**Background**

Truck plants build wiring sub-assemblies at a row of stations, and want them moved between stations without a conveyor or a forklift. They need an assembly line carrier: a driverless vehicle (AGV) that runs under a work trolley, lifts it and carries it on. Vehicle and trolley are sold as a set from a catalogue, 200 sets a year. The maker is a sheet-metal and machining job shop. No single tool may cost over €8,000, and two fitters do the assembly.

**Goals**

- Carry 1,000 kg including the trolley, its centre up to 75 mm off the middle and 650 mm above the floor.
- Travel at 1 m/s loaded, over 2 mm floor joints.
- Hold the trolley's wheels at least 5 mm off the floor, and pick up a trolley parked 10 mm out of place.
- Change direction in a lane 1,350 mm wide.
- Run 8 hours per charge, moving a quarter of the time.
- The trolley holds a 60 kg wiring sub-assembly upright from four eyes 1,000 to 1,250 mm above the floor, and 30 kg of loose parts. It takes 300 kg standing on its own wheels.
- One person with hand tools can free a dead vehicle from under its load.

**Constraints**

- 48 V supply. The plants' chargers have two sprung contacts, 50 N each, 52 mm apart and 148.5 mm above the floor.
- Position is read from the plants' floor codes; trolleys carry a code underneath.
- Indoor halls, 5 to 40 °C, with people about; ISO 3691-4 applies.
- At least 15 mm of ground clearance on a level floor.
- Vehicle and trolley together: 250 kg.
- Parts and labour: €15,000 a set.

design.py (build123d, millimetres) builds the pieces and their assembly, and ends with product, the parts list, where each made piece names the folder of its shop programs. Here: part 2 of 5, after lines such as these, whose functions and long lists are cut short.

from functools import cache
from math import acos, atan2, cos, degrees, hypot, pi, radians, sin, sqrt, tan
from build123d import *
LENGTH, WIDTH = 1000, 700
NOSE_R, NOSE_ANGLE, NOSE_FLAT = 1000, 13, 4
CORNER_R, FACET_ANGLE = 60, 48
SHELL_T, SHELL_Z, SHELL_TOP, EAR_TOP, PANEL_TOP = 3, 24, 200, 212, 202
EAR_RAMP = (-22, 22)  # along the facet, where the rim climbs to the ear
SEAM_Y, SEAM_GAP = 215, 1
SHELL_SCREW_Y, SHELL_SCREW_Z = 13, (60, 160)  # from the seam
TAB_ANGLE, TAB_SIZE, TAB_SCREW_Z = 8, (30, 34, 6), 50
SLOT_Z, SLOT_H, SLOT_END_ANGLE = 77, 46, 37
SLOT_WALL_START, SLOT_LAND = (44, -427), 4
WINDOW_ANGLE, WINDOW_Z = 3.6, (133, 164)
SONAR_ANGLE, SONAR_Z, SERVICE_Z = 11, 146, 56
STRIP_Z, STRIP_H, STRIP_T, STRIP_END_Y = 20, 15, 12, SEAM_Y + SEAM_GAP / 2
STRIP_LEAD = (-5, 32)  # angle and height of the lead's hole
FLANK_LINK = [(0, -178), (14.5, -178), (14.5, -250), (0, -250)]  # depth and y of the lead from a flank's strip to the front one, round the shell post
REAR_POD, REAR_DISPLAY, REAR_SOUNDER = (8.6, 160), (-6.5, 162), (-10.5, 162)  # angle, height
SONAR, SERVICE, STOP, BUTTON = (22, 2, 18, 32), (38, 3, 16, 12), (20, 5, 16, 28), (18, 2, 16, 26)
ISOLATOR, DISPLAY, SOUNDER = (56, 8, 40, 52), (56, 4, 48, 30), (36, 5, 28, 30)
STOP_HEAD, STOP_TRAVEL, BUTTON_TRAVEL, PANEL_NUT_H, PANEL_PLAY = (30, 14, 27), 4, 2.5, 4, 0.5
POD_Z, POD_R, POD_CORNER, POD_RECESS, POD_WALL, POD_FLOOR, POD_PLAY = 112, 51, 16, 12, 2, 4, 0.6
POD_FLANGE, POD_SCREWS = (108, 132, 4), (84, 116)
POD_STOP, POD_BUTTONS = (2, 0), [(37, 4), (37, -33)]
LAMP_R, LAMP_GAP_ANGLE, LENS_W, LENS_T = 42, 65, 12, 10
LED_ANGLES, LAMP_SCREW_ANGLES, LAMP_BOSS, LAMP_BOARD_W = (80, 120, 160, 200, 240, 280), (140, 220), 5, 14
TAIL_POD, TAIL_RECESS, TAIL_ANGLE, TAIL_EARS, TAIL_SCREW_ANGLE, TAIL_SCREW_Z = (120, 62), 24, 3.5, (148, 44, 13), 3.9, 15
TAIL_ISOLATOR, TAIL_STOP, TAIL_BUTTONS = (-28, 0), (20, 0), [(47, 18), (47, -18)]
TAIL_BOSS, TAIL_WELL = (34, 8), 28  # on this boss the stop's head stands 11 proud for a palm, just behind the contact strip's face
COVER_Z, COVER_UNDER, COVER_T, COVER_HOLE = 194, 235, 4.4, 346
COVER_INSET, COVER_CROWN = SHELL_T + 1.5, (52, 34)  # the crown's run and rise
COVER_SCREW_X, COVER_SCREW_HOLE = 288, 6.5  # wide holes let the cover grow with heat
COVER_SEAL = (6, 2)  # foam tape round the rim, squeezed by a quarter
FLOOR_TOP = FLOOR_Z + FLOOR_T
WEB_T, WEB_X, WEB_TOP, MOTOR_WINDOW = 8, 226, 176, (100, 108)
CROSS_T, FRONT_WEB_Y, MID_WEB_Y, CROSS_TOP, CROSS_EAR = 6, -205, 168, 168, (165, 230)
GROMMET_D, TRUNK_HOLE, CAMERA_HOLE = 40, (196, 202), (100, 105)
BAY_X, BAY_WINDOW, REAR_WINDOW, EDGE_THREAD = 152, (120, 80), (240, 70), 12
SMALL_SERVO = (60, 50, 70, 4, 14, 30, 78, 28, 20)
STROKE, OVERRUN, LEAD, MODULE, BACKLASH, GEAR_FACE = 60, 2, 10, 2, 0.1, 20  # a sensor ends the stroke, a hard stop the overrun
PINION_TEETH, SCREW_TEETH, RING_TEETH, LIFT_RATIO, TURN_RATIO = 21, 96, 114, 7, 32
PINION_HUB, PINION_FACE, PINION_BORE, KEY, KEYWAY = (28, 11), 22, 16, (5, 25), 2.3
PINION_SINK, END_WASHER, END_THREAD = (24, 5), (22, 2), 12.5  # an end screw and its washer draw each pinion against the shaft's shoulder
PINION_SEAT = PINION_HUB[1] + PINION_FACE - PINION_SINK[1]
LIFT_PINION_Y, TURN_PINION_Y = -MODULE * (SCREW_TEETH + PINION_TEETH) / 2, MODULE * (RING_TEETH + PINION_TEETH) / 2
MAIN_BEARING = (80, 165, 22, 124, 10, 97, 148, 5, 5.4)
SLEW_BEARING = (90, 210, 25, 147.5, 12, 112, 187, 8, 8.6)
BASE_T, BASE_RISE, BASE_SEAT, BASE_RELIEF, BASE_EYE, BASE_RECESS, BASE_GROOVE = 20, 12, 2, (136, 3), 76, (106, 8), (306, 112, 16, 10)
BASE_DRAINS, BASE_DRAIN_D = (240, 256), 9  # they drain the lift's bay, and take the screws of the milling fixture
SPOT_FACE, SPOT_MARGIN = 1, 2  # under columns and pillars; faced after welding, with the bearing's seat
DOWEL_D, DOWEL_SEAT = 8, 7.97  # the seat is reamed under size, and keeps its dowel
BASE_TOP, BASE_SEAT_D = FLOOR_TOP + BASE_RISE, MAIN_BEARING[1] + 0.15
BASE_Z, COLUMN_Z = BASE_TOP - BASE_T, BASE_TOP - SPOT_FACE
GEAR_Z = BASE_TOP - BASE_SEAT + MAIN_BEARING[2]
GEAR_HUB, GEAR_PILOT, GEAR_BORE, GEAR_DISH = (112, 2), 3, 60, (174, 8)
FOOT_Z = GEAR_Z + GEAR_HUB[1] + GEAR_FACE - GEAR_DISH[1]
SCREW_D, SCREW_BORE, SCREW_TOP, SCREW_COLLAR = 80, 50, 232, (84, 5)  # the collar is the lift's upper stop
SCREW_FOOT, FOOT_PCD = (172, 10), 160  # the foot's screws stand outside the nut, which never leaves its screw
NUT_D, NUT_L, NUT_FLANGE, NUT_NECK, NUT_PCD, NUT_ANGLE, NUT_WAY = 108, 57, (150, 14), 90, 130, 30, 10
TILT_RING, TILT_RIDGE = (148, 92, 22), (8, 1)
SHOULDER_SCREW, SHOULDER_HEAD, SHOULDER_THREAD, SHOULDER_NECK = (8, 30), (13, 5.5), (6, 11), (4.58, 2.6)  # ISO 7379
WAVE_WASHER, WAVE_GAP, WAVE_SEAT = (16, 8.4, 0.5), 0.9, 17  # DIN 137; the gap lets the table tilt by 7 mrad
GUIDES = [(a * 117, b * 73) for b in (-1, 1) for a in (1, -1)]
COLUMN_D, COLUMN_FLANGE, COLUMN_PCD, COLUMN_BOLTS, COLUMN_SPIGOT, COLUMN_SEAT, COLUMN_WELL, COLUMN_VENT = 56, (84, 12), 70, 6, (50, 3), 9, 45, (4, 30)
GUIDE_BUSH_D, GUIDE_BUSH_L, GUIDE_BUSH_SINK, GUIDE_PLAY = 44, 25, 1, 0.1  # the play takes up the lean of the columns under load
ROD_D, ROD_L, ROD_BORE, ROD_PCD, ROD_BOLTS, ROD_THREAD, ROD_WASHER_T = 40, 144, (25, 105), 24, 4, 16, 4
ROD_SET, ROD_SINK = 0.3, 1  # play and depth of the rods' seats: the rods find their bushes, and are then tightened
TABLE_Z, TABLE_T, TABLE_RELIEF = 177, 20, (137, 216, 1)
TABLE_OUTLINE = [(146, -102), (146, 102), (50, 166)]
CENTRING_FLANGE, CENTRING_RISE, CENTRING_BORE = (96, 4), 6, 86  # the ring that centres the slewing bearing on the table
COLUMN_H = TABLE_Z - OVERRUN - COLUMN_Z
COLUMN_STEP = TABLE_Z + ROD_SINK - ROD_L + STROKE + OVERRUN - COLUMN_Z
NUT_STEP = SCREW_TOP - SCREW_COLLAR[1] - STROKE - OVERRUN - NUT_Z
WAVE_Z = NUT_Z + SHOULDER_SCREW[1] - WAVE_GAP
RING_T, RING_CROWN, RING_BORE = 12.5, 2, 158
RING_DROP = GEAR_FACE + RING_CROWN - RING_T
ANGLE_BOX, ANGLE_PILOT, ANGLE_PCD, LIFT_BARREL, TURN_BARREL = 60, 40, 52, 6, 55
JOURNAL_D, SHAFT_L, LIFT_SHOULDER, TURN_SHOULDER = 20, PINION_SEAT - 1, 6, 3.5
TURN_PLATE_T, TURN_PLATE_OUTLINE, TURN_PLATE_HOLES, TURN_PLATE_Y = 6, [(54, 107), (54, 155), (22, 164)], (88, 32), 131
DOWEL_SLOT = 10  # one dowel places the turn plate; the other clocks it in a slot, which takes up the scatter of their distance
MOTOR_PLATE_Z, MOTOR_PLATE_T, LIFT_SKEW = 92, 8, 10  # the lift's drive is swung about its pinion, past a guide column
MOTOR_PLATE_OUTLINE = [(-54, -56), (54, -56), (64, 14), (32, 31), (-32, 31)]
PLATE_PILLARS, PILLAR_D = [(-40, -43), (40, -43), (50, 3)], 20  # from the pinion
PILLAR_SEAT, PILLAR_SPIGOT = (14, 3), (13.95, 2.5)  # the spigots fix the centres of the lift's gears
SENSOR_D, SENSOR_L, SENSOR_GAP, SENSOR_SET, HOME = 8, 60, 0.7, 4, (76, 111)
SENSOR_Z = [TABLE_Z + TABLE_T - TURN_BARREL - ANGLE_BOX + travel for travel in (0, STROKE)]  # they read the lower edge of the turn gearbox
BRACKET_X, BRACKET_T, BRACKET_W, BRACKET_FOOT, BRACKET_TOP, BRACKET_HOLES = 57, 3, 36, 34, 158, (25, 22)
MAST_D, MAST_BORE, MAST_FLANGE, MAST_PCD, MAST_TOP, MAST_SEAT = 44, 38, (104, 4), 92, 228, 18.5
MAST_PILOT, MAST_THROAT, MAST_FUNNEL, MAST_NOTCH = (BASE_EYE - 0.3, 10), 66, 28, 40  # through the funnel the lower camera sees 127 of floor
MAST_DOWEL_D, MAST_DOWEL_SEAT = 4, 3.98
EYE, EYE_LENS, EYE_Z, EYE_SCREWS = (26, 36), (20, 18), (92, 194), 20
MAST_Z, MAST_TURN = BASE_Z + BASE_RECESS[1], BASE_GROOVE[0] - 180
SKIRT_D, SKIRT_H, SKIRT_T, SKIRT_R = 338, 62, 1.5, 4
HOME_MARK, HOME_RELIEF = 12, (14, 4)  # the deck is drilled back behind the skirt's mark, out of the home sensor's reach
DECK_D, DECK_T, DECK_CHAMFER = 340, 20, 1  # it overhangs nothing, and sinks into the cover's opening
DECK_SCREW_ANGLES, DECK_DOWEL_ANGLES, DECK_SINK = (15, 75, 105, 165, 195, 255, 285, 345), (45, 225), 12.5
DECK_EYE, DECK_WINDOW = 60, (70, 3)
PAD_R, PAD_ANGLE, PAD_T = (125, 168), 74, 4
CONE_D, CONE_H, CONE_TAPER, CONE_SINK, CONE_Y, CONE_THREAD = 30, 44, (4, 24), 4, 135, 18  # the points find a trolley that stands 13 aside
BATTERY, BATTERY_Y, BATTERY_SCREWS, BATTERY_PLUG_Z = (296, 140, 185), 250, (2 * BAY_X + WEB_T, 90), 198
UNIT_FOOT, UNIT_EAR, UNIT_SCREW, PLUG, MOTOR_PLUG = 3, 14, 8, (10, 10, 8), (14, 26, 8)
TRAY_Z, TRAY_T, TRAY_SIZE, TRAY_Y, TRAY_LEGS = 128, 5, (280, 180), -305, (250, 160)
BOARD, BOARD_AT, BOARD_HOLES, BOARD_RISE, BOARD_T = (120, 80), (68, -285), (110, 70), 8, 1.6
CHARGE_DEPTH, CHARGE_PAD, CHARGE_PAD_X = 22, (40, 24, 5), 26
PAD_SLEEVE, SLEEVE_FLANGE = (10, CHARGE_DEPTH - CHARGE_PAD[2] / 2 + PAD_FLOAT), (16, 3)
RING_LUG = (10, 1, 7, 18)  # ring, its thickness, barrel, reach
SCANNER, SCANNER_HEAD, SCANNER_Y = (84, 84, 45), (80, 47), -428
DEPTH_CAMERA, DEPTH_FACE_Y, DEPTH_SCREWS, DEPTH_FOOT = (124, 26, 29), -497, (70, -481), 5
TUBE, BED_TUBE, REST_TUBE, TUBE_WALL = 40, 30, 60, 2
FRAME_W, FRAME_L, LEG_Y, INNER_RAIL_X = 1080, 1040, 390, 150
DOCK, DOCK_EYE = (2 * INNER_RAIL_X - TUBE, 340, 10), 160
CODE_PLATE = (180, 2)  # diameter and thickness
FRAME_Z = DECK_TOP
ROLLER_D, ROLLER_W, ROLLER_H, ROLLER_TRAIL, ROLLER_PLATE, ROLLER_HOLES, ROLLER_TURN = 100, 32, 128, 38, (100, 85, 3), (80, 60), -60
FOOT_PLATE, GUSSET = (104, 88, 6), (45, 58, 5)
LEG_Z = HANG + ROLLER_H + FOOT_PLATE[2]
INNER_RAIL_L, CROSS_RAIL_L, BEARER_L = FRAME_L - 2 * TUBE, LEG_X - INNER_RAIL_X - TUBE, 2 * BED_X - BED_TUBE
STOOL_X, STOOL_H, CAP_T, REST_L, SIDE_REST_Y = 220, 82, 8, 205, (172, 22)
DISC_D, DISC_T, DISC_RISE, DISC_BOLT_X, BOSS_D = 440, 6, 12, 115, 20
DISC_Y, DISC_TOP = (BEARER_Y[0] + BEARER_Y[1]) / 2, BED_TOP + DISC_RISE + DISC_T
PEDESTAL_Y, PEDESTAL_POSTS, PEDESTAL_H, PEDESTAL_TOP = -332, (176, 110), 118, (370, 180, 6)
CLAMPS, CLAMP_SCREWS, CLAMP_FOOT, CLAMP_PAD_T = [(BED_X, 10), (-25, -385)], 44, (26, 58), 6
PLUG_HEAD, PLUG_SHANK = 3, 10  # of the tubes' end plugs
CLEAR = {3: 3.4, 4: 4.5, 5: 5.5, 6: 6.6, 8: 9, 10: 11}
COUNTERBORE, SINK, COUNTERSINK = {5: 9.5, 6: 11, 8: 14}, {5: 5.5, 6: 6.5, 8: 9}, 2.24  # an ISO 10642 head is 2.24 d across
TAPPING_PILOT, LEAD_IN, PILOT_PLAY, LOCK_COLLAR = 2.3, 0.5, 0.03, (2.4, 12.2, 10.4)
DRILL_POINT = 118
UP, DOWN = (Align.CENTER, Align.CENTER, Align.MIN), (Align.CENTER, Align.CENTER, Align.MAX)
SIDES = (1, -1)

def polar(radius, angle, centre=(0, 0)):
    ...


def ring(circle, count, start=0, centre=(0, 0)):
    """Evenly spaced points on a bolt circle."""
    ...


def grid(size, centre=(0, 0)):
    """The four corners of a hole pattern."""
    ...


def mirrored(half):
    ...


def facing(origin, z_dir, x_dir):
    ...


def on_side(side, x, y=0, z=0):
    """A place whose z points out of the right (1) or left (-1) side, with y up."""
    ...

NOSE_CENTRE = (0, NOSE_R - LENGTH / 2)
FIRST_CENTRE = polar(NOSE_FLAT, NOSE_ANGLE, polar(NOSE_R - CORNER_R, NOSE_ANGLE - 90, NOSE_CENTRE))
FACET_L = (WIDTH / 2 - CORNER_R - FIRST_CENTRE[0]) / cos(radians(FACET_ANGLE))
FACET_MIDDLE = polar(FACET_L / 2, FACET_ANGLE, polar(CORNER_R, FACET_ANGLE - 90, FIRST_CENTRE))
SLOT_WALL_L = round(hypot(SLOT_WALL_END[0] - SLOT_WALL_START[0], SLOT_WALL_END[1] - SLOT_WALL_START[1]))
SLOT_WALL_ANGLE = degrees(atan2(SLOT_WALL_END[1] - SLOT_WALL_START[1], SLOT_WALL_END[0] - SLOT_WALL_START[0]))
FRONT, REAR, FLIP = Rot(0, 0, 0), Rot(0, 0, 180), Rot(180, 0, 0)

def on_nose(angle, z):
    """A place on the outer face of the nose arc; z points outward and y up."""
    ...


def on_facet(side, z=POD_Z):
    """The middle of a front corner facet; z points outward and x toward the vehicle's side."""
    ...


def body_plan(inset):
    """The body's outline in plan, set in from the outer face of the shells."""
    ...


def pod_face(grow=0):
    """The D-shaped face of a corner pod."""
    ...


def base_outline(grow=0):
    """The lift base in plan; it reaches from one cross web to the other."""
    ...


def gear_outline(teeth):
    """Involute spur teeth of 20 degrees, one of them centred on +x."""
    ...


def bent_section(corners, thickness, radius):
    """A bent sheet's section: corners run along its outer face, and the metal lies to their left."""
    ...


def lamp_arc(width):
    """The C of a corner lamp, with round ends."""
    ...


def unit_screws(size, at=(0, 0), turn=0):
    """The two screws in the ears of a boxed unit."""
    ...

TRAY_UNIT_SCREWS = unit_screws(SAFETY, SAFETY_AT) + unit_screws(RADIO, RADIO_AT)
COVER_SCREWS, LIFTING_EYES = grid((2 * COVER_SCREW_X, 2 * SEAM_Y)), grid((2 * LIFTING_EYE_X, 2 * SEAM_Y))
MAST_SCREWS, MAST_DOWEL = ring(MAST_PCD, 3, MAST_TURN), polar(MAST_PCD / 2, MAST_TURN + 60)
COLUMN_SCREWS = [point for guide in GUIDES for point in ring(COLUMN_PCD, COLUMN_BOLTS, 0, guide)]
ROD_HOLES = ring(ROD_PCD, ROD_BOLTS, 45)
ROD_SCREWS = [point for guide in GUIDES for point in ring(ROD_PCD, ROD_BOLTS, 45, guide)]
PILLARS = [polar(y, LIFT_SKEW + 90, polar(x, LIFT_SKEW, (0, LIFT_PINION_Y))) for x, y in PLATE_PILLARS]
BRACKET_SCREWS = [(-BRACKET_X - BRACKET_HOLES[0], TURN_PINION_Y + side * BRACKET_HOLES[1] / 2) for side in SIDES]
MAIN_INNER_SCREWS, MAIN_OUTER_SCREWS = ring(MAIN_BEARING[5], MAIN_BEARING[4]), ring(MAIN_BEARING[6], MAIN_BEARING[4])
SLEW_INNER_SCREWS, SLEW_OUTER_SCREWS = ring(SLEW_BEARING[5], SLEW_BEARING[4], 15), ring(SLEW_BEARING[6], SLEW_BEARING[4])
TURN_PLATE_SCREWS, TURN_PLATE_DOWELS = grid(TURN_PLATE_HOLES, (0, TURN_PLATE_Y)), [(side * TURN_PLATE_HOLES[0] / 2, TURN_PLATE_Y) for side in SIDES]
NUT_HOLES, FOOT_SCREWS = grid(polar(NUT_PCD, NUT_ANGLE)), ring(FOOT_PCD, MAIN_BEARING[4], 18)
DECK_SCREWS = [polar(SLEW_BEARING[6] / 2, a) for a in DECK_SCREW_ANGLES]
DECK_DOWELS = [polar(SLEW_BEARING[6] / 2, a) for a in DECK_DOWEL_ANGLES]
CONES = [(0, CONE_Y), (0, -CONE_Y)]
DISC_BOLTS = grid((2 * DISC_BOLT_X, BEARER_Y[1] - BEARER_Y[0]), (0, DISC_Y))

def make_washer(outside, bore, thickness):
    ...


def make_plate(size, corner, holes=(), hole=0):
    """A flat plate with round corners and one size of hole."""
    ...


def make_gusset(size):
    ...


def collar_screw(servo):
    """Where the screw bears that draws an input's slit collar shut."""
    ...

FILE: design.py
# ================================================================ lift and turn

def make_lift_base():
    """A thick plate, let into the floor and welded to it and to both cross webs."""
    angle, reach, width, depth = BASE_GROOVE
    with BuildPart() as base:
        extrude(base_outline(), amount=BASE_T)
        with Locations((0, 0, BASE_T)):
            CounterBoreHole(BASE_EYE / 2, BASE_SEAT_D / 2, BASE_SEAT)
            Hole(BASE_RELIEF[0] / 2, BASE_RELIEF[1])
            for points, size, down in ((GUIDES, COLUMN_FLANGE[0] + SPOT_MARGIN, SPOT_FACE), (GUIDES, COLUMN_SPIGOT[0], COLUMN_SEAT), (COLUMN_SCREWS, 6, EDGE_THREAD),
                                       (PILLARS, PILLAR_D + SPOT_MARGIN, SPOT_FACE), (PILLARS, PILLAR_SEAT[0], SPOT_FACE + PILLAR_SEAT[1]), (PILLARS, 8, BASE_T),
                                       (MAIN_OUTER_SCREWS + BRACKET_SCREWS, 5, EDGE_THREAD), (MAST_SCREWS, 4, BASE_T), ([MAST_DOWEL], MAST_DOWEL_SEAT, BASE_T),
                                       (grid(BASE_DRAINS), BASE_DRAIN_D, BASE_T)):
                with Locations(*points):
                    Hole(size / 2, down)
        Cylinder(BASE_RECESS[0] / 2, BASE_RECESS[1], align=UP, mode=Mode.SUBTRACT)  # for the camera mast's flange
        with BuildSketch(Plane.XY.offset(BASE_T)):  # way for the camera leads
            SlotCenterPoint(polar(reach / 2, angle), polar(reach, angle), width)
        extrude(amount=-depth, mode=Mode.SUBTRACT)
    return base.part


def make_bearing_outer(bearing):
    _, outside, width, rollers, count, _, circle, screw, sink = bearing
    r, v = rollers / 2 + 0.25, 0.28 * width
    with BuildPart() as outer:
        with BuildSketch(Plane.XZ):  # the V is the rollers' track
            Polygon((r, 0), (outside / 2, 0), (outside / 2, width), (r, width), (r, width / 2 + v), (r + v, width / 2), (r, width / 2 - v), align=None)
        revolve(axis=Axis.Z)
        chamfer(outer.edges().filter_by(GeomType.CIRCLE).group_by(SortBy.RADIUS)[-1], 0.6)
        with Locations(*[(*point, width) for point in ring(circle, count)]):
            CounterBoreHole(CLEAR[screw] / 2, COUNTERBORE[screw] / 2, sink)
    return outer.part


def make_bearing_inner(bearing, tapped):
    bore, _, width, rollers, count, circle, _, screw, sink = bearing
    r, v = rollers / 2 - 0.25, 0.28 * width
    with BuildPart() as inner:
        with BuildSketch(Plane.XZ):  # the row of crossed rollers is drawn as one ridge on this ring
            Polygon((bore / 2, 0), (r, 0), (r, width / 2 - v), (r + 0.4, width / 2 - v), (r + 0.4 + v, width / 2), (r + 0.4, width / 2 + v),
                    (r, width / 2 + v), (r, width), (bore / 2, width), align=None)
        revolve(axis=Axis.Z)
        chamfer(inner.edges().filter_by(GeomType.CIRCLE).group_by(SortBy.RADIUS)[0], 0.6)
        with Locations(*[(*point, width) for point in ring(circle, count)]):
            Hole(screw / 2) if tapped else CounterBoreHole(CLEAR[screw] / 2, COUNTERBORE[screw] / 2, sink)
    return inner.part


def make_screw_gear():
    """Its hub stands on the main bearing's inner ring at z = 0."""
    with BuildPart() as gear:
        Cylinder((MAIN_BEARING[0] - PILOT_PLAY) / 2, GEAR_PILOT, align=DOWN)
        chamfer(gear.edges().group_by(Axis.Z)[0], LEAD_IN)
        Cylinder(GEAR_HUB[0] / 2, GEAR_HUB[1], align=UP)
        with BuildSketch(Plane.XY.offset(GEAR_HUB[1])):
            add(gear_outline(SCREW_TEETH))
        extrude(amount=GEAR_FACE)
        with Locations((0, 0, GEAR_HUB[1] + GEAR_FACE)):
            Hole(GEAR_DISH[0] / 2, GEAR_DISH[1])
            Hole(GEAR_BORE / 2)
        with Locations((0, 0, FOOT_Z - GEAR_Z)):
            with Locations(*MAIN_INNER_SCREWS):
                CounterBoreHole(CLEAR[5] / 2, COUNTERBORE[5] / 2, SINK[5])
            with Locations(*FOOT_SCREWS):
                Hole(2.5)
    return gear.part


def make_ring_gear():
    """It lies on the slewing bearing's outer ring at z = 0, and its rim reaches down round it."""
    with BuildPart() as gear:
        with BuildSketch(Plane.XY.offset(-RING_DROP)):
            add(gear_outline(RING_TEETH))
        extrude(amount=GEAR_FACE)
        Cylinder(SLEW_BEARING[1] / 2, RING_T, align=UP)
        Cylinder(SLEW_BEARING[1] / 2, RING_DROP, align=DOWN, mode=Mode.SUBTRACT)
        Hole(RING_BORE / 2)
        with Locations(*SLEW_OUTER_SCREWS, *DECK_SCREWS):
            Hole(4)
        with Locations(*DECK_DOWELS):
            Hole(DOWEL_SEAT / 2)
    return gear.part


def make_pinion():
    with BuildPart() as pinion:
        Cylinder(PINION_HUB[0] / 2, PINION_HUB[1], align=UP)
        with BuildSketch(Plane.XY.offset(PINION_HUB[1])):
            add(gear_outline(PINION_TEETH))
        extrude(amount=PINION_FACE)
        with BuildSketch():  # DIN 6885 keyway
            Circle(PINION_BORE / 2)
            Rectangle(PINION_BORE / 2 + KEYWAY, KEY[0], align=(Align.MIN, Align.CENTER))
        extrude(amount=PINION_HUB[1] + PINION_FACE, mode=Mode.SUBTRACT)
        with Locations((0, 0, PINION_SEAT)):
            Cylinder(PINION_SINK[0] / 2, PINION_SINK[1], align=UP, mode=Mode.SUBTRACT)
    return pinion.part


def make_end_washer():
    return make_washer(END_WASHER[0], CLEAR[5], END_WASHER[1])


def make_ball_screw():
    with BuildPart() as screw:
        Cylinder((GEAR_BORE - PILOT_PLAY) / 2, 4, align=DOWN)
        Cylinder(SCREW_D / 2, SCREW_TOP - FOOT_Z, align=UP)
        with Locations((0, 0, SCREW_TOP - FOOT_Z)):
            Cylinder(SCREW_COLLAR[0] / 2, SCREW_COLLAR[1], align=DOWN)
        chamfer(screw.edges().group_by(Axis.Z)[0] + screw.edges().group_by(Axis.Z)[-1], 1)
        Cylinder(SCREW_FOOT[0] / 2, SCREW_FOOT[1], align=UP)
        with BuildSketch(Plane.XZ):  # the ball track is drawn as rings
            with Locations(*[(SCREW_D / 2 + 1, z) for z in range(3 * LEAD, int(SCREW_TOP - FOOT_Z) - LEAD, LEAD)]):
                Circle(3.2)
        revolve(axis=Axis.Z, mode=Mode.SUBTRACT)
        Hole(SCREW_BORE / 2)
        with Locations(*FOOT_SCREWS):
            Hole(CLEAR[5] / 2)
    return screw.part


def make_ball_nut():
    """The flange's upper face is z = 0; the neck meets the screw's collar at the end of the overrun."""
    with BuildPart() as nut:
        Cylinder(NUT_NECK / 2, NUT_STEP, align=UP)
        Cylinder(NUT_D / 2, NUT_L, align=DOWN)
        chamfer(nut.edges().group_by(Axis.Z)[0] + nut.edges().group_by(Axis.Z)[-1], 1)
        Cylinder(NUT_FLANGE[0] / 2, NUT_FLANGE[1], align=DOWN)
        Hole(SCREW_D / 2 + 0.05)
        with Locations(*NUT_HOLES):
            Hole(SHOULDER_THREAD[0] / 2)
    return nut.part


def make_tilt_ring():
    """A ridge along y stands on the nut's flange, and one along x carries the table."""
    (outside, bore, height), (width, rise) = TILT_RING, TILT_RIDGE
    with BuildPart() as tilt:
        Cylinder(outside / 2, height, align=UP)
        Hole(bore / 2)
        with GridLocations(outside + width, 0, 2, 1):
            Box(outside, outside, rise, align=UP, mode=Mode.SUBTRACT)
        with Locations((0, 0, height)):
            with GridLocations(0, outside + width, 1, 2):
                Box(outside, outside, rise, align=DOWN, mode=Mode.SUBTRACT)
        with Locations(*NUT_HOLES):
            Hole(NUT_WAY / 2)
    return tilt.part


def make_centring_ring():
    """Its flange lies in the table, whose upper face is z = 0, and the slewing bearing holds it down."""
    with BuildPart() as centring:
        Cylinder((CENTRING_FLANGE[0] - PILOT_PLAY) / 2, CENTRING_FLANGE[1], align=DOWN)
        Cylinder((SLEW_BEARING[0] - PILOT_PLAY) / 2, CENTRING_RISE, align=UP)
        chamfer(centring.edges().group_by(Axis.Z)[0] + centring.edges().group_by(Axis.Z)[-1], LEAD_IN)
        Hole(CENTRING_BORE / 2)
    return centring.part


def make_guide_column():
    (spigot, reach), (vent, height) = COLUMN_SPIGOT, COLUMN_VENT
    with BuildPart() as column:
        Cylinder((spigot - PILOT_PLAY) / 2, reach, align=DOWN)
        Cylinder(COLUMN_D / 2, COLUMN_H, align=UP)
        chamfer(column.edges().group_by(Axis.Z)[0] + column.edges().group_by(Axis.Z)[-1], LEAD_IN)
        Cylinder(COLUMN_FLANGE[0] / 2, COLUMN_FLANGE[1], align=UP)
        with Locations((0, 0, COLUMN_STEP)):
            Cylinder(COLUMN_WELL / 2, COLUMN_STEP + reach, align=DOWN, mode=Mode.SUBTRACT)
        Hole(GUIDE_BUSH_D / 2)
        chamfer(column.edges().group_by(Axis.Z)[-1].sort_by(SortBy.RADIUS)[0], LEAD_IN)
        with Locations(*ring(COLUMN_PCD, COLUMN_BOLTS)):
            Hole(CLEAR[6] / 2)
        with Locations(on_side(1, 0, 0, height)):  # lets out the air under the rod
            Cylinder(vent / 2, COLUMN_D, align=UP, mode=Mode.SUBTRACT)
    return column.part


def make_guide_rod():
    """The end face that carries the table is z = 0."""
    bore, depth = ROD_BORE
    with BuildPart() as rod:
        Cylinder((ROD_D - GUIDE_PLAY) / 2, ROD_L, align=DOWN)
        chamfer(rod.edges().group_by(Axis.Z)[-1], LEAD_IN)
        chamfer(rod.edges().group_by(Axis.Z)[0], 2 * LEAD_IN)
        with Locations((0, 0, -ROD_L)):
            Cylinder(bore / 2, depth, align=UP, mode=Mode.SUBTRACT)
        with Locations(*ROD_HOLES):
            Hole(4, ROD_THREAD)
    return rod.part


def make_rod_washer():
    """It spreads the force of a rod's four screws over the table."""
    with BuildPart() as washer:
        Cylinder(ROD_D / 2, ROD_WASHER_T, align=UP)
        with Locations(*ROD_HOLES):
            Hole(CLEAR[8] / 2)
    return washer.part


def make_lift_table():
    inner, outer, depth = TABLE_RELIEF
    with BuildPart() as table:
        with BuildSketch() as outline:
            Polygon(*mirrored(TABLE_OUTLINE), align=None)
            Circle(SKIRT_D / 2 - SKIRT_T - 1.5, mode=Mode.INTERSECT)
            with Locations((0, TURN_PINION_Y + ANGLE_BOX / 2)):  # the turn gearbox slides in from the edge
                SlotCenterToCenter(ANGLE_BOX, ANGLE_BOX + 1, rotation=90, mode=Mode.SUBTRACT)
            for points, size in (([(0, 0)], SLEW_BEARING[0]), (ROD_SCREWS, CLEAR[8]), (NUT_HOLES, NUT_WAY), (SLEW_INNER_SCREWS, 8), (TURN_PLATE_SCREWS, 6),
                                 (TURN_PLATE_DOWELS, DOWEL_SEAT), ([HOME], SENSOR_D)):
                with Locations(*points):
                    Circle(size / 2, mode=Mode.SUBTRACT)
        extrude(amount=TABLE_T)
        with BuildSketch(Plane.XY.offset(TABLE_T)):  # clears the bearing's outer ring
            Circle(outer / 2)
            Circle(inner / 2, mode=Mode.SUBTRACT)
        extrude(amount=-depth, mode=Mode.SUBTRACT)
        with Locations((0, 0, TABLE_T)):
            Hole(CENTRING_FLANGE[0] / 2, CENTRING_FLANGE[1])
            with Locations(*NUT_HOLES):
                Hole(WAVE_SEAT / 2, TABLE_Z + TABLE_T - WAVE_Z)
        with Locations(*GUIDES):
            Cylinder((ROD_D + ROD_SET) / 2, ROD_SINK, align=UP, mode=Mode.SUBTRACT)
    return table.part


def motor_seat(barrel):
    return facing((ANGLE_BOX / 2, 0, -barrel - ANGLE_BOX / 2), (-1, 0, 0), (0, 1, 0))


def make_angle_gearbox(barrel):
    """Output face on z = 0; the face toward +x takes a 60 mm servo flange."""
    with BuildPart() as box:
        with Locations((0, 0, -barrel)):
            Box(ANGLE_BOX, ANGLE_BOX, ANGLE_BOX, align=DOWN)
        chamfer(box.edges().filter_by(Axis.X), 2)
        Cylinder(ANGLE_BOX / 2 - 0.5, barrel, align=DOWN)
        Cylinder((ANGLE_PILOT - PILOT_PLAY) / 2, 3, align=UP)
        with Locations((0, 0, 3)):
            Hole(JOURNAL_D / 2 + 0.04, barrel + ANGLE_BOX / 2)
        with Locations(*ring(ANGLE_PCD, 4, 45)):
            Cylinder(2.5, 12, align=DOWN, mode=Mode.SUBTRACT)
        with Locations(motor_seat(barrel)):
            Cylinder(SMALL_SERVO[1] / 2, 4, align=UP, mode=Mode.SUBTRACT)
            Cylinder(16.5, 34, align=UP, mode=Mode.SUBTRACT)
            Cylinder(6.05, 45, align=UP, mode=Mode.SUBTRACT)
            with Locations(collar_screw(SMALL_SERVO)):
                Cylinder(3, ANGLE_BOX, align=UP, mode=Mode.SUBTRACT)  # way for the key
            with Locations(*ring(SMALL_SERVO[2], 4, 45)):
                Cylinder(SMALL_SERVO[3] / 2, 10, align=UP, mode=Mode.SUBTRACT)
        with Locations((0, 0, -8)):
            Cylinder(12.1, 6.2, mode=Mode.SUBTRACT)
    return box.part


def make_output_shaft(barrel, shoulder):
    with BuildPart() as shaft:
        with Locations((0, 0, shoulder)):
            Cylinder(JOURNAL_D / 2, shoulder + barrel + 14.5, align=DOWN)
            Cylinder((PINION_BORE - 0.02) / 2, SHAFT_L, align=UP)
        chamfer(shaft.edges().group_by(Axis.Z)[-1], LEAD_IN)
        with Locations((0, 0, -8)):
            Cylinder(12, 6)  # bearing collar
        with BuildSketch(Plane.YZ.offset(PINION_BORE / 2 - 3)):
            with Locations((0, shoulder + SHAFT_L / 2)):
                SlotOverall(KEY[1], KEY[0], rotation=90)
        extrude(amount=KEY[0], mode=Mode.SUBTRACT)
        with Locations((0, 0, shoulder + SHAFT_L)):
            Hole(2.5, END_THREAD)
    return shaft.part


def make_key():
    with BuildPart() as key:
        with BuildSketch():
            SlotOverall(KEY[1], KEY[0])
        extrude(amount=KEY[0])
    return key.part


def make_motor_plate():
    """The origin lies on the pinion's axis."""
    with BuildPart() as plate:
        with BuildSketch() as outline:
            Polygon(*MOTOR_PLATE_OUTLINE, align=None)
            fillet(outline.vertices(), 8)
            for points, size in (([(0, 0)], ANGLE_PILOT), (ring(ANGLE_PCD, 4, 45), CLEAR[5]), (PLATE_PILLARS, CLEAR[8])):
                with Locations(*points):
                    Circle(size / 2, mode=Mode.SUBTRACT)
        extrude(amount=MOTOR_PLATE_T)
        with Locations(*PLATE_PILLARS):
            Cylinder(PILLAR_SEAT[0] / 2, PILLAR_SEAT[1], align=UP, mode=Mode.SUBTRACT)
    return plate.part


def make_turn_plate():
    """It lies on the table, so that the pinion stands close to the gearbox's bearings."""
    centre = (0, TURN_PINION_Y)
    with BuildPart() as plate:
        with BuildSketch() as outline:
            Polygon(*mirrored(TURN_PLATE_OUTLINE), align=None)
            fillet(outline.vertices(), 4)
            for points, size in (([centre], ANGLE_PILOT), (ring(ANGLE_PCD, 4, 45, centre), CLEAR[5]), (TURN_PLATE_SCREWS, CLEAR[6]), (TURN_PLATE_DOWELS[:1], DOWEL_D)):
                with Locations(*points):
                    Circle(size / 2, mode=Mode.SUBTRACT)
            with Locations(TURN_PLATE_DOWELS[1]):
                SlotOverall(DOWEL_SLOT, DOWEL_D + PILOT_PLAY, mode=Mode.SUBTRACT)
        extrude(amount=TURN_PLATE_T)
    return plate.part


def make_motor_pillar():
    length, (spigot, reach) = MOTOR_PLATE_Z - COLUMN_Z, PILLAR_SPIGOT
    with BuildPart() as pillar:
        with Locations((0, 0, length / 2)):
            Cylinder(PILLAR_D / 2, length)
            Cylinder(spigot / 2, length + 2 * reach)
        chamfer(pillar.edges().group_by(Axis.Z)[0] + pillar.edges().group_by(Axis.Z)[-1], LEAD_IN)
        Hole(CLEAR[8] / 2)
    return pillar.part


def make_sensor_bracket():
    """The upright's outer face is x = 0, the foot's underside z = 0."""
    with BuildPart() as bracket:
        with BuildSketch(Plane.XZ):
            add(bent_section([(0, BRACKET_TOP - BASE_TOP), (0, 0), (BRACKET_FOOT, 0)], BRACKET_T, BRACKET_T))
        extrude(amount=BRACKET_W / 2, both=True)
        with BuildSketch(Plane.YZ):
            with Locations(*[(0, z - BASE_TOP) for z in SENSOR_Z]):  # slots, to set the switching points
                SlotCenterToCenter(SENSOR_SET, SENSOR_D + 0.5, rotation=90)
        extrude(amount=BRACKET_T, mode=Mode.SUBTRACT)
        with Locations(*[(BRACKET_HOLES[0], side * BRACKET_HOLES[1] / 2) for side in SIDES]):
            Hole(CLEAR[5] / 2)
    return bracket.part


def make_proximity_sensor():
    with BuildPart() as sensor:
        Cylinder(SENSOR_D / 2, SENSOR_L, align=DOWN)
        chamfer(sensor.edges().filter_by(GeomType.CIRCLE), LEAD_IN)
    return sensor.part


EYE_SCREW_Z = [z - MAST_Z + side * EYE_SCREWS / 2 for z in EYE_Z for side in SIDES]


def make_camera_mast():
    """It goes up into the lift from below with both cameras; its flange seats under the lift base at z = 0."""
    (flange, thickness), (pilot, rise), top = MAST_FLANGE, MAST_PILOT, MAST_TOP - MAST_Z
    window = DECK_WINDOW[1] - thickness
    with BuildPart() as mast:
        with BuildSketch(Plane.XZ):
            Polygon((DECK_WINDOW[0] / 2, -thickness), (flange / 2, -thickness), (flange / 2, 0), (pilot / 2, 0), (pilot / 2, rise), (MAST_D / 2, MAST_FUNNEL + 2),
                    (MAST_D / 2, top), (0, top), (0, MAST_FUNNEL + MAST_BORE / 2), (MAST_BORE / 2, MAST_FUNNEL), (MAST_THROAT / 2, rise - 2),
                    (MAST_THROAT / 2, window), (DECK_WINDOW[0] / 2, window), align=None)
        revolve(axis=Axis.Z)
        with BuildSketch(Plane.XY.offset(MAST_FUNNEL)):  # the cameras seat on the bore's flat
            Circle(MAST_BORE / 2)
            with Locations((EYE[0] / 2, 0)):
                Rectangle(MAST_D, MAST_D, align=(Align.MIN, Align.CENTER), mode=Mode.SUBTRACT)
        extrude(amount=top, mode=Mode.SUBTRACT)
        with Locations((0, 0, 2)):  # way for the leads
            Box(flange, BASE_GROOVE[2] - 4, MAST_NOTCH, align=(Align.MAX, Align.CENTER, Align.MIN), mode=Mode.SUBTRACT)
        with Locations(*ring(MAST_PCD, 3)):
            Hole(CLEAR[4] / 2)
        with Locations(polar(MAST_PCD / 2, 60)):
            Hole(MAST_DOWEL_D / 2 + 0.1)
        with Locations(*[facing((MAST_D / 2, 0, z), (1, 0, 0), (0, 1, 0)) for z in EYE_SCREW_Z]):
            CounterBoreHole(CLEAR[3] / 2, 3.5, MAST_D / 2 - MAST_SEAT, MAST_D / 2)
    return mast.part


def make_code_camera():
    with BuildPart() as camera:
        Box(EYE[0], EYE[0], EYE[1])
        chamfer(camera.edges().filter_by(Axis.Z), 1.5)
        with Locations((0, 0, EYE[1] / 2)):
            Cylinder(EYE_LENS[0] / 2, EYE_LENS[1], align=UP)
        with Locations((0, 0, EYE[1] / 2 + EYE_LENS[1])):
            Hole(7, 2)
        with Locations(*[facing((EYE[0] / 2, 0, side * EYE_SCREWS / 2), (1, 0, 0), (0, 1, 0)) for side in SIDES]):
            Hole(1.5, 6)
    return camera.part


# ================================================================ skirt and deck

def make_skirt():
    """An upturned cup whose top, z = 0, is clamped under the deck."""
    with BuildPart() as skirt:
        with BuildSketch(Plane.XZ):
            add(bent_section([(SKIRT_D / 2, -SKIRT_H), (SKIRT_D / 2, 0), (RING_BORE / 2, 0)], SKIRT_T, SKIRT_R))
        revolve(axis=Axis.Z)
        with Locations(*DECK_SCREWS, *DECK_DOWELS):
            Hole(CLEAR[8] / 2)
        with Locations(HOME):
            Hole(HOME_MARK / 2)
    return skirt.part


def make_deck():
    relief, depth = HOME_RELIEF
    with BuildPart() as deck:
        Cylinder(DECK_D / 2, DECK_T, align=UP)
        chamfer(deck.edges().group_by(Axis.Z)[-1], DECK_CHAMFER)
        with Locations((0, 0, DECK_T)):
            CounterBoreHole(DECK_EYE / 2, DECK_WINDOW[0] / 2, DECK_WINDOW[1])
            with Locations(*DECK_SCREWS):
                CounterBoreHole(CLEAR[8] / 2, COUNTERBORE[8] / 2, DECK_SINK)
            with Locations(*DECK_DOWELS):
                Hole(DOWEL_D / 2)
            with Locations(*CONES):
                Hole(CONE_D / 2, CONE_SINK)
        with Locations(*[Pos(*point) * FLIP for point in CONES]):
            CounterSinkHole(CLEAR[8] / 2, COUNTERSINK * 4, counter_sink_angle=90)
        with Locations(Pos(*HOME) * FLIP):
            Hole(relief / 2, depth)
        with Locations((*HOME, depth)):
            Cone(relief / 2, 0, relief / 2 / tan(radians(DRILL_POINT / 2)), align=UP, mode=Mode.SUBTRACT)
    return deck.part


def make_disc(diameter, thickness):
    with BuildPart() as disc:
        Cylinder(diameter / 2, thickness, align=UP)
    return disc.part


def make_deck_pad():
    """A sector of the deck's rim, about the deck's axis."""
    inner, outer = PAD_R
    with BuildPart() as pad:
        with BuildSketch() as outline:
            Circle(outer)
            Circle(inner, mode=Mode.SUBTRACT)
            Polygon((0, 0), *[polar(2 * outer, -side * PAD_ANGLE / 2) for side in SIDES], align=None, mode=Mode.INTERSECT)
            fillet(outline.vertices(), 3)
        extrude(amount=PAD_T)
    return pad.part


def make_deck_window():
    return make_disc(DECK_WINDOW[0] - 0.5, DECK_WINDOW[1])


def make_locating_cone():
    r = (CONE_D - PILOT_PLAY) / 2
    with BuildPart() as cone:
        with BuildSketch(Plane.XZ):
            Polygon((0, 0), (r - LEAD_IN, 0), (r, LEAD_IN), (r, CONE_H - CONE_TAPER[1]), (CONE_TAPER[0] / 2, CONE_H), (0, CONE_H), align=None)
        revolve(axis=Axis.Z)
        Cylinder(4, CONE_THREAD, align=UP, mode=Mode.SUBTRACT)
    return cone.part


# ================================================================ shells, cover and lamps

FRONT_HOLES_IN_NOSE = [(SONAR_ANGLE, SONAR_Z, SONAR[2] + PANEL_PLAY), (-SONAR_ANGLE, SONAR_Z, SONAR[2] + PANEL_PLAY), (0, SERVICE_Z, SERVICE[2] + PANEL_PLAY)]
TAIL_SCREWS = grid((2 * TAIL_SCREW_ANGLE, 2 * TAIL_SCREW_Z), REAR_POD)
REAR_HOLES_IN_NOSE = [(*REAR_DISPLAY, DISPLAY[2] + PANEL_PLAY), (*REAR_SOUNDER, SOUNDER[2] + PANEL_PLAY), *[(*at, CLEAR[3]) for at in TAIL_SCREWS]]
COMMON_HOLES_IN_NOSE = [(TAB_ANGLE, TAB_SCREW_Z, CLEAR[5]), (-TAB_ANGLE, TAB_SCREW_Z, CLEAR[5]), (*STRIP_LEAD, 5)]

# Windows: the angles of both sides, the heights of sill and head
FRONT_WINDOWS = [(-WINDOW_ANGLE, WINDOW_ANGLE, *WINDOW_Z)]
REAR_WINDOWS = [*FRONT_WINDOWS, (REAR_POD[0] - TAIL_ANGLE, REAR_POD[0] + TAIL_ANGLE, *[REAR_POD[1] - side * (TAIL_POD[1] / 2 + POD_PLAY) for side in SIDES])]


def make_end_shell(holes, windows):
    """A rolled end shell, as it stands at the front, with round holes, windows and a scanner's slot in its nose."""
    ear = EAR_TOP - SHELL_TOP
    with BuildPart() as shell:
        with BuildSketch(Plane.XY.offset(SHELL_Z)):
            add(body_plan(0))
            add(body_plan(SHELL_T), mode=Mode.SUBTRACT)
            with Locations((0, -SEAM_Y - SEAM_GAP / 2)):
                Rectangle(2 * WIDTH, LENGTH, align=(Align.CENTER, Align.MAX), mode=Mode.INTERSECT)
        extrude(amount=EAR_TOP - SHELL_Z)
        with Locations((0, -LENGTH / 2, SHELL_TOP)):  # the rim is lower across the nose
            Box(2 * (FACET_MIDDLE[0] - 25), LENGTH / 4, ear, align=UP, mode=Mode.SUBTRACT)
        for side in SIDES:
            with BuildSketch(on_facet(side, SHELL_TOP)):
                Polygon((-FACET_L / 2, 0), (EAR_RAMP[0], 0), (EAR_RAMP[1], side * ear), (-FACET_L / 2, side * ear), align=None)
            extrude(amount=2 * SHELL_T, both=True, mode=Mode.SUBTRACT)
            with BuildSketch(on_facet(side)):
                add(pod_face(POD_PLAY))
                with Locations(*grid(POD_SCREWS)):
                    Circle(CLEAR[3] / 2)
            extrude(amount=2 * SHELL_T, both=True, mode=Mode.SUBTRACT)
            with Locations(*[on_side(side, WIDTH / 2, -SEAM_Y - SHELL_SCREW_Y, z) for z in SHELL_SCREW_Z]):
                Hole(CLEAR[5] / 2, 2 * SHELL_T)
        for angle, z, size in COMMON_HOLES_IN_NOSE + holes:
            with Locations(on_nose(angle, z)):
                Hole(size / 2, 2 * SHELL_T)
        for *angles, sill, head in windows:
            with BuildSketch(Plane.XY.offset(sill)):
                Polygon(NOSE_CENTRE, *[polar(NOSE_R + 20, a - 90, NOSE_CENTRE) for a in angles], align=None)
            extrude(amount=head - sill, mode=Mode.SUBTRACT)
        with BuildSketch(Plane.XY.offset(SLOT_Z)):
            Polygon(*mirrored([polar(3 * CORNER_R, SLOT_END_ANGLE - 90, FIRST_CENTRE), FIRST_CENTRE]), align=None)
        extrude(amount=SLOT_H, mode=Mode.SUBTRACT)
    return shell.part


def make_front_shell():
    with BuildPart() as shell:
        add(make_end_shell(FRONT_HOLES_IN_NOSE, FRONT_WINDOWS))
        with Locations(*[on_side(side, WIDTH / 2, FLANK_LINK[-1][1], STRIP_LEAD[1]) for side in SIDES]):  # for the flank strips' leads
            Hole(2.5, 2 * SHELL_T)
    return shell.part


def make_rear_shell():
    return make_end_shell(REAR_HOLES_IN_NOSE, REAR_WINDOWS)


def make_side_panel():
    with BuildPart() as panel:
        with BuildSketch() as outline:
            with Locations((0, SHELL_Z)):
                Rectangle(2 * SEAM_Y - SEAM_GAP, PANEL_TOP - SHELL_Z, align=(Align.CENTER, Align.MIN))
            fillet(outline.vertices(), 1.5)
            with Locations(*[(side * FLANK_LINK[0][1], STRIP_LEAD[1]) for side in SIDES]):  # two, so that one panel serves both sides
                Circle(2.5, mode=Mode.SUBTRACT)
            with Locations(*[(side * (SEAM_Y - SHELL_SCREW_Y), z) for side in SIDES for z in SHELL_SCREW_Z]):
                Circle(CLEAR[5] / 2, mode=Mode.SUBTRACT)
        extrude(amount=SHELL_T)
    return panel.part


DEPTH_CAMERA_SCREWS = [(side * DEPTH_SCREWS[0], DEPTH_SCREWS[1]) for side in SIDES]


def make_slot_shelf():
    """Floor and roof of the scanner's slot."""
    start = polar(SHELL_T + SLOT_LAND, SLOT_WALL_ANGLE + 90, SLOT_WALL_START)
    end = polar(SLOT_WALL_L + 1, SLOT_WALL_ANGLE, start)
    with BuildPart() as shelf:
        with BuildSketch():
            Polygon(*mirrored([(end[0], -LENGTH), end, start]), align=None)
            add(body_plan(SHELL_T), mode=Mode.INTERSECT)
            with Locations((0, SCANNER_Y + 20)):
                SlotCenterToCenter(40, SCANNER_HEAD[0] + 4, rotation=90, mode=Mode.SUBTRACT)
            with Locations(*DEPTH_CAMERA_SCREWS):
                Circle(1.5, mode=Mode.SUBTRACT)
        extrude(amount=SHELL_T)
    return shelf.part


def make_slot_wall():
    with BuildPart() as wall:
        Box(SLOT_WALL_L, SLOT_H, SHELL_T, align=Align.MIN)
    return wall.part


def cover_dome(wall, drop=0):
    """The cover's outer body, or with a wall the room under it, which may reach further down."""
    run, rise = COVER_CROWN[0] - wall, COVER_CROWN[1] - wall
    knee, edge = COVER_UNDER + COVER_T - COVER_CROWN[1], COVER_INSET + 0.6 + wall
    flare = 0.6 * (knee - COVER_Z + drop) / (knee - COVER_Z)
    with BuildPart() as dome:
        with BuildSketch(Plane.XZ) as rim:
            with BuildLine():
                x = WIDTH / 2 - edge
                EllipticalCenterArc((x - run, knee), run, rise, 0, arc_size=90)
                Polyline((x, knee), (x + flare, COVER_Z - drop), (x - run, COVER_Z - drop), (x - run, knee + rise))
            make_face()
        sweep(path=body_plan(0).outer_wire(), is_frenet=False)
        with BuildSketch(Plane.XY.offset(COVER_Z - drop)):
            add(body_plan(edge + run))
        extrude(amount=knee + rise - COVER_Z + drop)
    return dome.part


def make_top_cover():
    with BuildPart() as cover:
        add(cover_dome(0))
        add(cover_dome(COVER_T, 1), mode=Mode.SUBTRACT)
        with Locations((0, 0, COVER_UNDER)):
            Hole(COVER_HOLE / 2)
            with Locations(*COVER_SCREWS):
                Hole(COVER_SCREW_HOLE / 2)
    return cover.part


def make_cover_seal():
    """Stuck round the cover's rim, and drawn at its free thickness; the shells squeeze it."""
    with BuildPart() as seal:
        with BuildSketch(Plane.XY.offset(COVER_Z)):
            add(body_plan(COVER_INSET - COVER_SEAL[1]))
            add(body_plan(COVER_INSET), mode=Mode.SUBTRACT)
        extrude(amount=COVER_SEAL[0])
    return seal.part


POD_BACK = POD_RECESS + POD_FLOOR
LAMP_SCREWS = [polar(LAMP_R, a) for a in LAMP_SCREW_ANGLES]


def make_lamp_pod():
    """Its rim, z = 0, lies flush with the shell."""
    with BuildPart() as pod:
        extrude(pod_face(), amount=-POD_BACK)
        with BuildSketch(Plane.XY.offset(-SHELL_T)):
            RectangleRounded(*POD_FLANGE[:2], 8)
        extrude(amount=-POD_FLANGE[2])
        extrude(pod_face(-POD_WALL), amount=-POD_RECESS, mode=Mode.SUBTRACT)
        with Locations(*[(*point, -SHELL_T) for point in grid(POD_SCREWS)]):
            Cylinder(3.5, 9, align=DOWN)
            Hole(TAPPING_PILOT / 2)
        with Locations(*[(*point, -POD_BACK) for point in LAMP_SCREWS]):
            Cylinder(3.5, LAMP_BOSS, align=DOWN)
            Hole(TAPPING_PILOT / 2)
        with Locations(*[polar(LAMP_R, a) for a in LED_ANGLES]):
            Hole(4.5)
    return pod.part


def make_right_control_pod():
    with BuildPart() as pod:
        add(make_lamp_pod())
        with Locations(POD_STOP, *POD_BUTTONS):
            Hole((STOP[2] + PANEL_PLAY) / 2)
    return pod.part


def make_left_control_pod():
    return mirror(make_right_control_pod(), Plane.XZ)


def make_tail_pod():
    """Its rim lies flush with the rear shell, and its ears behind it"""
    axis = Pos(0, 0, -NOSE_R) * Rot(90, 0, 0)
    with BuildPart() as pod:
        with BuildSketch():
            RectangleRounded(*TAIL_EARS[:2], 4)
        extrude(amount=-TAIL_EARS[2])
        with Locations(axis * Rot(0, 0, -90)):
            Cylinder(NOSE_R - SHELL_T, 2 * TAIL_POD[1], mode=Mode.INTERSECT)
        with BuildSketch():
            RectangleRounded(*TAIL_POD, POD_WALL + 1)
        extrude(amount=-TAIL_RECESS - POD_FLOOR)
        with Locations(axis * Rot(0, 0, -90)):
            Cylinder(NOSE_R, 2 * TAIL_POD[1], mode=Mode.INTERSECT)
        with BuildSketch():
            RectangleRounded(TAIL_POD[0] - 2 * POD_WALL, TAIL_POD[1] - 2 * POD_WALL, 1)
        extrude(amount=-TAIL_RECESS, mode=Mode.SUBTRACT)
        with Locations((*TAIL_STOP, -TAIL_RECESS)):
            Cylinder(TAIL_BOSS[0] / 2, TAIL_BOSS[1], align=UP)
        with Locations((*TAIL_STOP, -TAIL_RECESS - POD_FLOOR)):
            Cylinder(TAIL_WELL / 2, TAIL_BOSS[1], align=UP, mode=Mode.SUBTRACT)
        for points, device in (([TAIL_ISOLATOR], ISOLATOR), ([TAIL_STOP], STOP), (TAIL_BUTTONS, BUTTON)):
            with Locations(*points):
                Hole((device[2] + PANEL_PLAY) / 2)
        with Locations(*[on_nose(*REAR_POD).inverse() * on_nose(*at) for at in TAIL_SCREWS]):
            Hole(TAPPING_PILOT / 2, 2 * TAIL_EARS[2])
    return pod.part


def make_lamp_lens():
    with BuildPart() as lens:
        extrude(lamp_arc(LENS_W), amount=LENS_T)
    return lens.part


def make_lamp_board():
    with BuildPart() as board:
        extrude(lamp_arc(LAMP_BOARD_W), amount=BOARD_T)
        with Locations(*LAMP_SCREWS):
            Hole(1.6)
    return board.part


def make_contact_strip():
    with BuildPart() as strip:
        with BuildSketch(Plane.XY.offset(STRIP_Z)):
            add(body_plan(-STRIP_T))
        extrude(amount=STRIP_H)
        fillet(strip.edges().group_by(Axis.Z)[0] + strip.edges().group_by(Axis.Z)[-1], 4)
        extrude(body_plan(0), amount=SHELL_TOP, mode=Mode.SUBTRACT)
        split(bisect_by=Plane.XZ.offset(STRIP_END_Y))
    return strip.part


def make_flank_strip():
    """It is glued to a side panel, and comes off with it."""
    with BuildPart() as strip:
        with Locations((0, STRIP_Z, 0)):
            Box(2 * SEAM_Y - SEAM_GAP, STRIP_H, STRIP_T, align=(Align.CENTER, Align.MIN, Align.MIN))
        fillet(strip.edges().filter_by(Axis.X).group_by(Axis.Z)[-1], 4)
    return strip.part


# ================================================================ electrics; bought units are drawn by their outside

def make_panel_device(device, well=0):
    """The head seats on the panel at z = 0; a moving part slides in the well."""
    head, height, thread, depth = device
    with BuildPart() as body:
        Cylinder(head / 2, height, align=UP)
        fillet(body.edges().group_by(Axis.Z)[-1], min(0.4 * height, 2.5))
        Cylinder(thread / 2, depth, align=DOWN)
        with Locations((0, 0, height)):
            Hole(well / 2 + 0.05, height + 10) if well else Hole(0.3 * head, 0.6)
    return body.part


def make_panel_nut(device):
    return make_washer(device[2] + 5, device[2], PANEL_NUT_H)


def make_stop_head():
    diameter, height, rise = STOP_HEAD
    with BuildPart() as head:
        with Locations((0, 0, rise)):
            Cylinder(diameter / 2, height, align=DOWN)
        fillet(head.edges().group_by(Axis.Z)[-1], height / 2)
        with Locations((0, 0, STOP_TRAVEL - 10)):
            Cylinder(6, rise, align=UP)
    return head.part


def make_button_cap():
    with BuildPart() as cap:
        with Locations((0, 0, BUTTON_TRAVEL - 10)):
            Cylinder(6, 10 - BUTTON_TRAVEL + BUTTON[1] + 0.3, align=UP)
    return cap.part


def make_isolator_knob():
    with BuildPart() as knob:
        with Locations((0, 0, ISOLATOR[1])):
            Box(44, 10, 16, align=UP)
        fillet(knob.edges().filter_by(Axis.Z), 4)
        with Locations((0, 0, ISOLATOR[1])):
            Cylinder(6, ISOLATOR[1] + 10, align=DOWN)
    return knob.part


def make_unit(size, plugs, fins=0):
    """A boxed unit with two screw ears, keyed plugs on top and cooling grooves in its long sides."""
    length, width, height = size
    with BuildPart() as unit:
        Box(*size, align=UP)
        fillet(unit.edges().filter_by(Axis.Z), 3)
        Box(length + 2 * UNIT_EAR, width - 8, UNIT_FOOT, align=UP)
        with Locations(*unit_screws(size)):
            Hole(CLEAR[4] / 2)
        if fins:
            with Locations((0, 0, UNIT_FOOT + 3)):
                with GridLocations((length - 16) / (fins - 1), width, fins, 2):
                    Box(4, 8, height, align=UP, mode=Mode.SUBTRACT)
        for name, point in plugs.items():
            with Locations((*point, height)):
                Box(*(MOTOR_PLUG if name == "motor" else PLUG), align=UP)
    return unit.part


def make_scanner():
    with BuildPart() as scanner:
        add(make_unit(SCANNER, {}))
        with Locations((0, 0, SCANNER[2])):
            Cone(SCANNER_HEAD[0] / 2 - 4, SCANNER_HEAD[0] / 2, SCANNER_HEAD[1], align=UP)
        fillet(scanner.edges().group_by(Axis.Z)[-1], 3)
        with Locations(*[(side * 20, SCANNER[1] / 2, 30) for side in SIDES]):
            Box(*PLUG)
    return scanner.part


def make_depth_camera():
    """Drawn where it stands on the roof of the slot, which is z = 0."""
    width, depth, height = DEPTH_CAMERA
    rise = WINDOW_Z[0] + 1 - SLOT_Z - SLOT_H - SHELL_T
    with BuildPart() as camera:
        with Locations((0, DEPTH_FACE_Y + depth / 2, rise)):
            Box(width, depth, height, align=UP)
        fillet(camera.edges().filter_by(Axis.Y), 2)
        with Locations(*[facing((x, DEPTH_FACE_Y, rise + height / 2), (0, -1, 0), (1, 0, 0)) for x in (-47, -15, 15, 47)]):
            Hole(6, 0.6)
        with Locations((0, DEPTH_SCREWS[1])):
            Box(2 * DEPTH_SCREWS[0] + 12, 14, DEPTH_FOOT, align=UP)
            Box(60, 14, rise, align=UP)
        with Locations(*DEPTH_CAMERA_SCREWS):
            Hole(CLEAR[3] / 2)
    return camera.part


def make_battery():
    with BuildPart() as battery:
        Box(*BATTERY, align=UP)
        fillet(battery.edges().filter_by(Axis.Z), 6)
        with Locations((0, 0, WEB_TOP - FLOOR_TOP)):
            Box(BATTERY_SCREWS[0] + 14, BATTERY_SCREWS[1] + 20, UNIT_FOOT, align=UP)
            with Locations(*grid(BATTERY_SCREWS)):
                Hole(CLEAR[4] / 2)
        with Locations((0, 0, BATTERY[2])):
            with GridLocations(160, 0, 2, 1):
                Box(30, 90, 30, mode=Mode.SUBTRACT)  # grips
        with Locations((-60, BATTERY[1] / 2, BATTERY_PLUG_Z - FLOOR_TOP)):
            Box(40, 24, 18)
    return battery.part


def make_electronics_panel():
    with BuildPart() as panel:
        with BuildSketch():
            with Locations((0, TRAY_Y)):
                RectangleRounded(*TRAY_SIZE, 8)
            for points, size in ((grid(TRAY_LEGS, (0, TRAY_Y)), CLEAR[5]), (TRAY_UNIT_SCREWS, 4), (grid(BOARD_HOLES, BOARD_AT), 3)):
                with Locations(*points):
                    Circle(size / 2, mode=Mode.SUBTRACT)
        extrude(amount=TRAY_T)
    return panel.part


def make_io_board():
    return make_plate((*BOARD, BOARD_T), 3, grid(BOARD_HOLES), 3.2)


CHARGE_PADS = [(side * CHARGE_PAD_X, sum(WINDOW_Z) / 2) for side in SIDES]


def make_charge_block():
    """Drawn on the roof of the front slot, which is z = 0; at the rear it has the window that the depth camera has in front."""
    width, _, height = DEPTH_CAMERA
    roof = SLOT_Z + SLOT_H + SHELL_T
    face, rise = facing((0, -LENGTH / 2, -roof), (0, -1, 0), (1, 0, 0)), WINDOW_Z[0] + 1 - roof
    with BuildPart() as block:
        with Locations((0, (CHARGE_DEPTH - LENGTH) / 2, rise)):
            Box(width, CHARGE_DEPTH, height, align=UP)
        with Locations((0, DEPTH_SCREWS[1])):
            Box(2 * DEPTH_SCREWS[0] + 12, 14, DEPTH_FOOT, align=UP)
            Box(width, 14, rise, align=UP)
        with BuildSketch(face):
            with Locations(*CHARGE_PADS):
                RectangleRounded(CHARGE_PAD[0] + 0.6, CHARGE_PAD[1] + 0.6, 3)
        extrude(amount=-CHARGE_PAD[2] / 2, mode=Mode.SUBTRACT)
        with Locations(*[face * Pos(*point) for point in CHARGE_PADS]):
            Hole(PAD_SLEEVE[0] / 2 + 0.25)
        with Locations(*DEPTH_CAMERA_SCREWS):
            Hole(CLEAR[3] / 2)
    return block.part


def make_charge_pad():
    with BuildPart() as pad:
        add(make_plate(CHARGE_PAD, 3))
        with Locations((0, 0, CHARGE_PAD[2])):
            CounterSinkHole(CLEAR[5] / 2, COUNTERSINK * 2.5, counter_sink_angle=90)
    return pad.part


def make_pad_sleeve():
    """It leads the current from the pad's back, z = 0, to the lug, and bears the screw's force."""
    with BuildPart() as sleeve:
        Cylinder(PAD_SLEEVE[0] / 2, PAD_SLEEVE[1], align=DOWN)
        with Locations((0, 0, -PAD_SLEEVE[1])):
            Cylinder(SLEEVE_FLANGE[0] / 2, SLEEVE_FLANGE[1], align=DOWN)
        Hole(CLEAR[5] / 2)
    return sleeve.part


def make_ring_lug():
    outside, thickness, barrel, reach = RING_LUG
    with BuildPart() as lug:
        with BuildSketch():
            Circle(outside / 2)
            Rectangle(barrel, reach, align=(Align.CENTER, Align.MIN))
            Circle(2.65, mode=Mode.SUBTRACT)
        extrude(amount=thickness)
        with Locations(facing((0, reach, barrel / 2), (0, 1, 0), (1, 0, 0))):
            Cylinder(barrel / 2, 9, align=DOWN)
    return lug.part


def make_grommet():
    with BuildPart() as grommet:
        with Locations((0, 0, -1.5), (0, 0, CROSS_T + 1.5)):
            Cylinder(GROMMET_D / 2 + 1.5, 3)
        Cylinder(GROMMET_D / 2, CROSS_T, align=UP)
        Hole(GROMMET_D / 2 - 3)
    return grommet.part


# ================================================================ trolley

def make_tube(size, length, mitred=False):
    """Square tube along x; a mitred one has its long side toward -y."""
    with BuildPart() as tube:
        with BuildSketch(Plane.YZ):
            RectangleRounded(size, size, 2 * TUBE_WALL)
            RectangleRounded(size - 2 * TUBE_WALL, size - 2 * TUBE_WALL, TUBE_WALL, mode=Mode.SUBTRACT)
        extrude(amount=length / 2, both=True)
        if mitred:
            for end in SIDES:
                split(bisect_by=Plane((end * (length - size) / 2, 0, 0), z_dir=(-end, -1, 0)))
    return tube.part


def make_tube_plug(size):
    # The ribs that grip the tube are left out
    bore = size - 2 * TUBE_WALL
    with BuildPart() as plug:
        add(make_plate((size, size, PLUG_HEAD), 2 * TUBE_WALL))
        chamfer(plug.edges().group_by(Axis.Z)[-1], 1)
        with BuildSketch():
            RectangleRounded(bore, bore, TUBE_WALL)
            Rectangle(bore - 2 * TUBE_WALL, bore - 2 * TUBE_WALL, mode=Mode.SUBTRACT)
        extrude(amount=-PLUG_SHANK)
    return plug.part


def make_side_rail():
    return make_tube(TUBE, FRAME_L, mitred=True)


def make_end_rail():
    return make_tube(TUBE, FRAME_W, mitred=True)


def make_inner_rail():
    return make_tube(TUBE, INNER_RAIL_L)


def make_cross_rail():
    return make_tube(TUBE, CROSS_RAIL_L)


def make_leg():
    return make_tube(TUBE, FRAME_Z - LEG_Z)


def make_leg_gusset():
    return make_gusset(GUSSET)


def make_foot_plate():
    return make_plate(FOOT_PLATE, 8, grid(ROLLER_HOLES), CLEAR[8])


def make_docking_plate():
    with BuildPart() as plate:
        add(make_plate(DOCK, 5, CONES, CONE_D + 1))
        Hole(DOCK_EYE / 2)
    return plate.part


def make_code_plate():
    """It covers the docking plate's eye, and has the trolley's code on its underside."""
    return make_disc(*CODE_PLATE)


def make_bed_rail():
    return make_tube(BED_TUBE, FRAME_L)


def make_bed_bearer():
    return make_tube(BED_TUBE, BEARER_L)


CLAMP_HOLES = [(0, side * CLAMP_SCREWS / 2) for side in SIDES]


def make_clamp_pad():
    return make_plate((*CLAMP_FOOT, CLAMP_PAD_T), 3, CLAMP_HOLES, 4)


def make_stool():
    return make_tube(BED_TUBE, STOOL_H)


def make_cap_plate():
    return make_plate((REST_TUBE, REST_TUBE, CAP_T), 4, [(0, 0)], 8)


def make_cradle_cap():
    return make_cap_plate()


def make_side_rest():
    return make_tube(REST_TUBE, REST_L)


DISC_CLAMP_SCREWS = [(CLAMPS[1][0], CLAMPS[1][1] + side * CLAMP_SCREWS / 2) for side in SIDES]


def make_pedestal_base():
    with BuildPart() as base:
        with BuildSketch():
            with Locations((0, DISC_Y)):
                Circle(DISC_D / 2)
            for points, size in ((DISC_BOLTS, CLEAR[8]), (DISC_CLAMP_SCREWS, 4)):
                with Locations(*points):
                    Circle(size / 2, mode=Mode.SUBTRACT)
        extrude(amount=DISC_T)
    return base.part


def make_pedestal_boss():
    return make_washer(BOSS_D, 8, DISC_RISE)


def make_pedestal_post():
    return make_tube(TUBE, PEDESTAL_H)


PEDESTAL_TOP_HOLES = grid(PEDESTAL_POSTS)[2:]  # they hold the plate on the mill, and end up between the rear posts and the tray
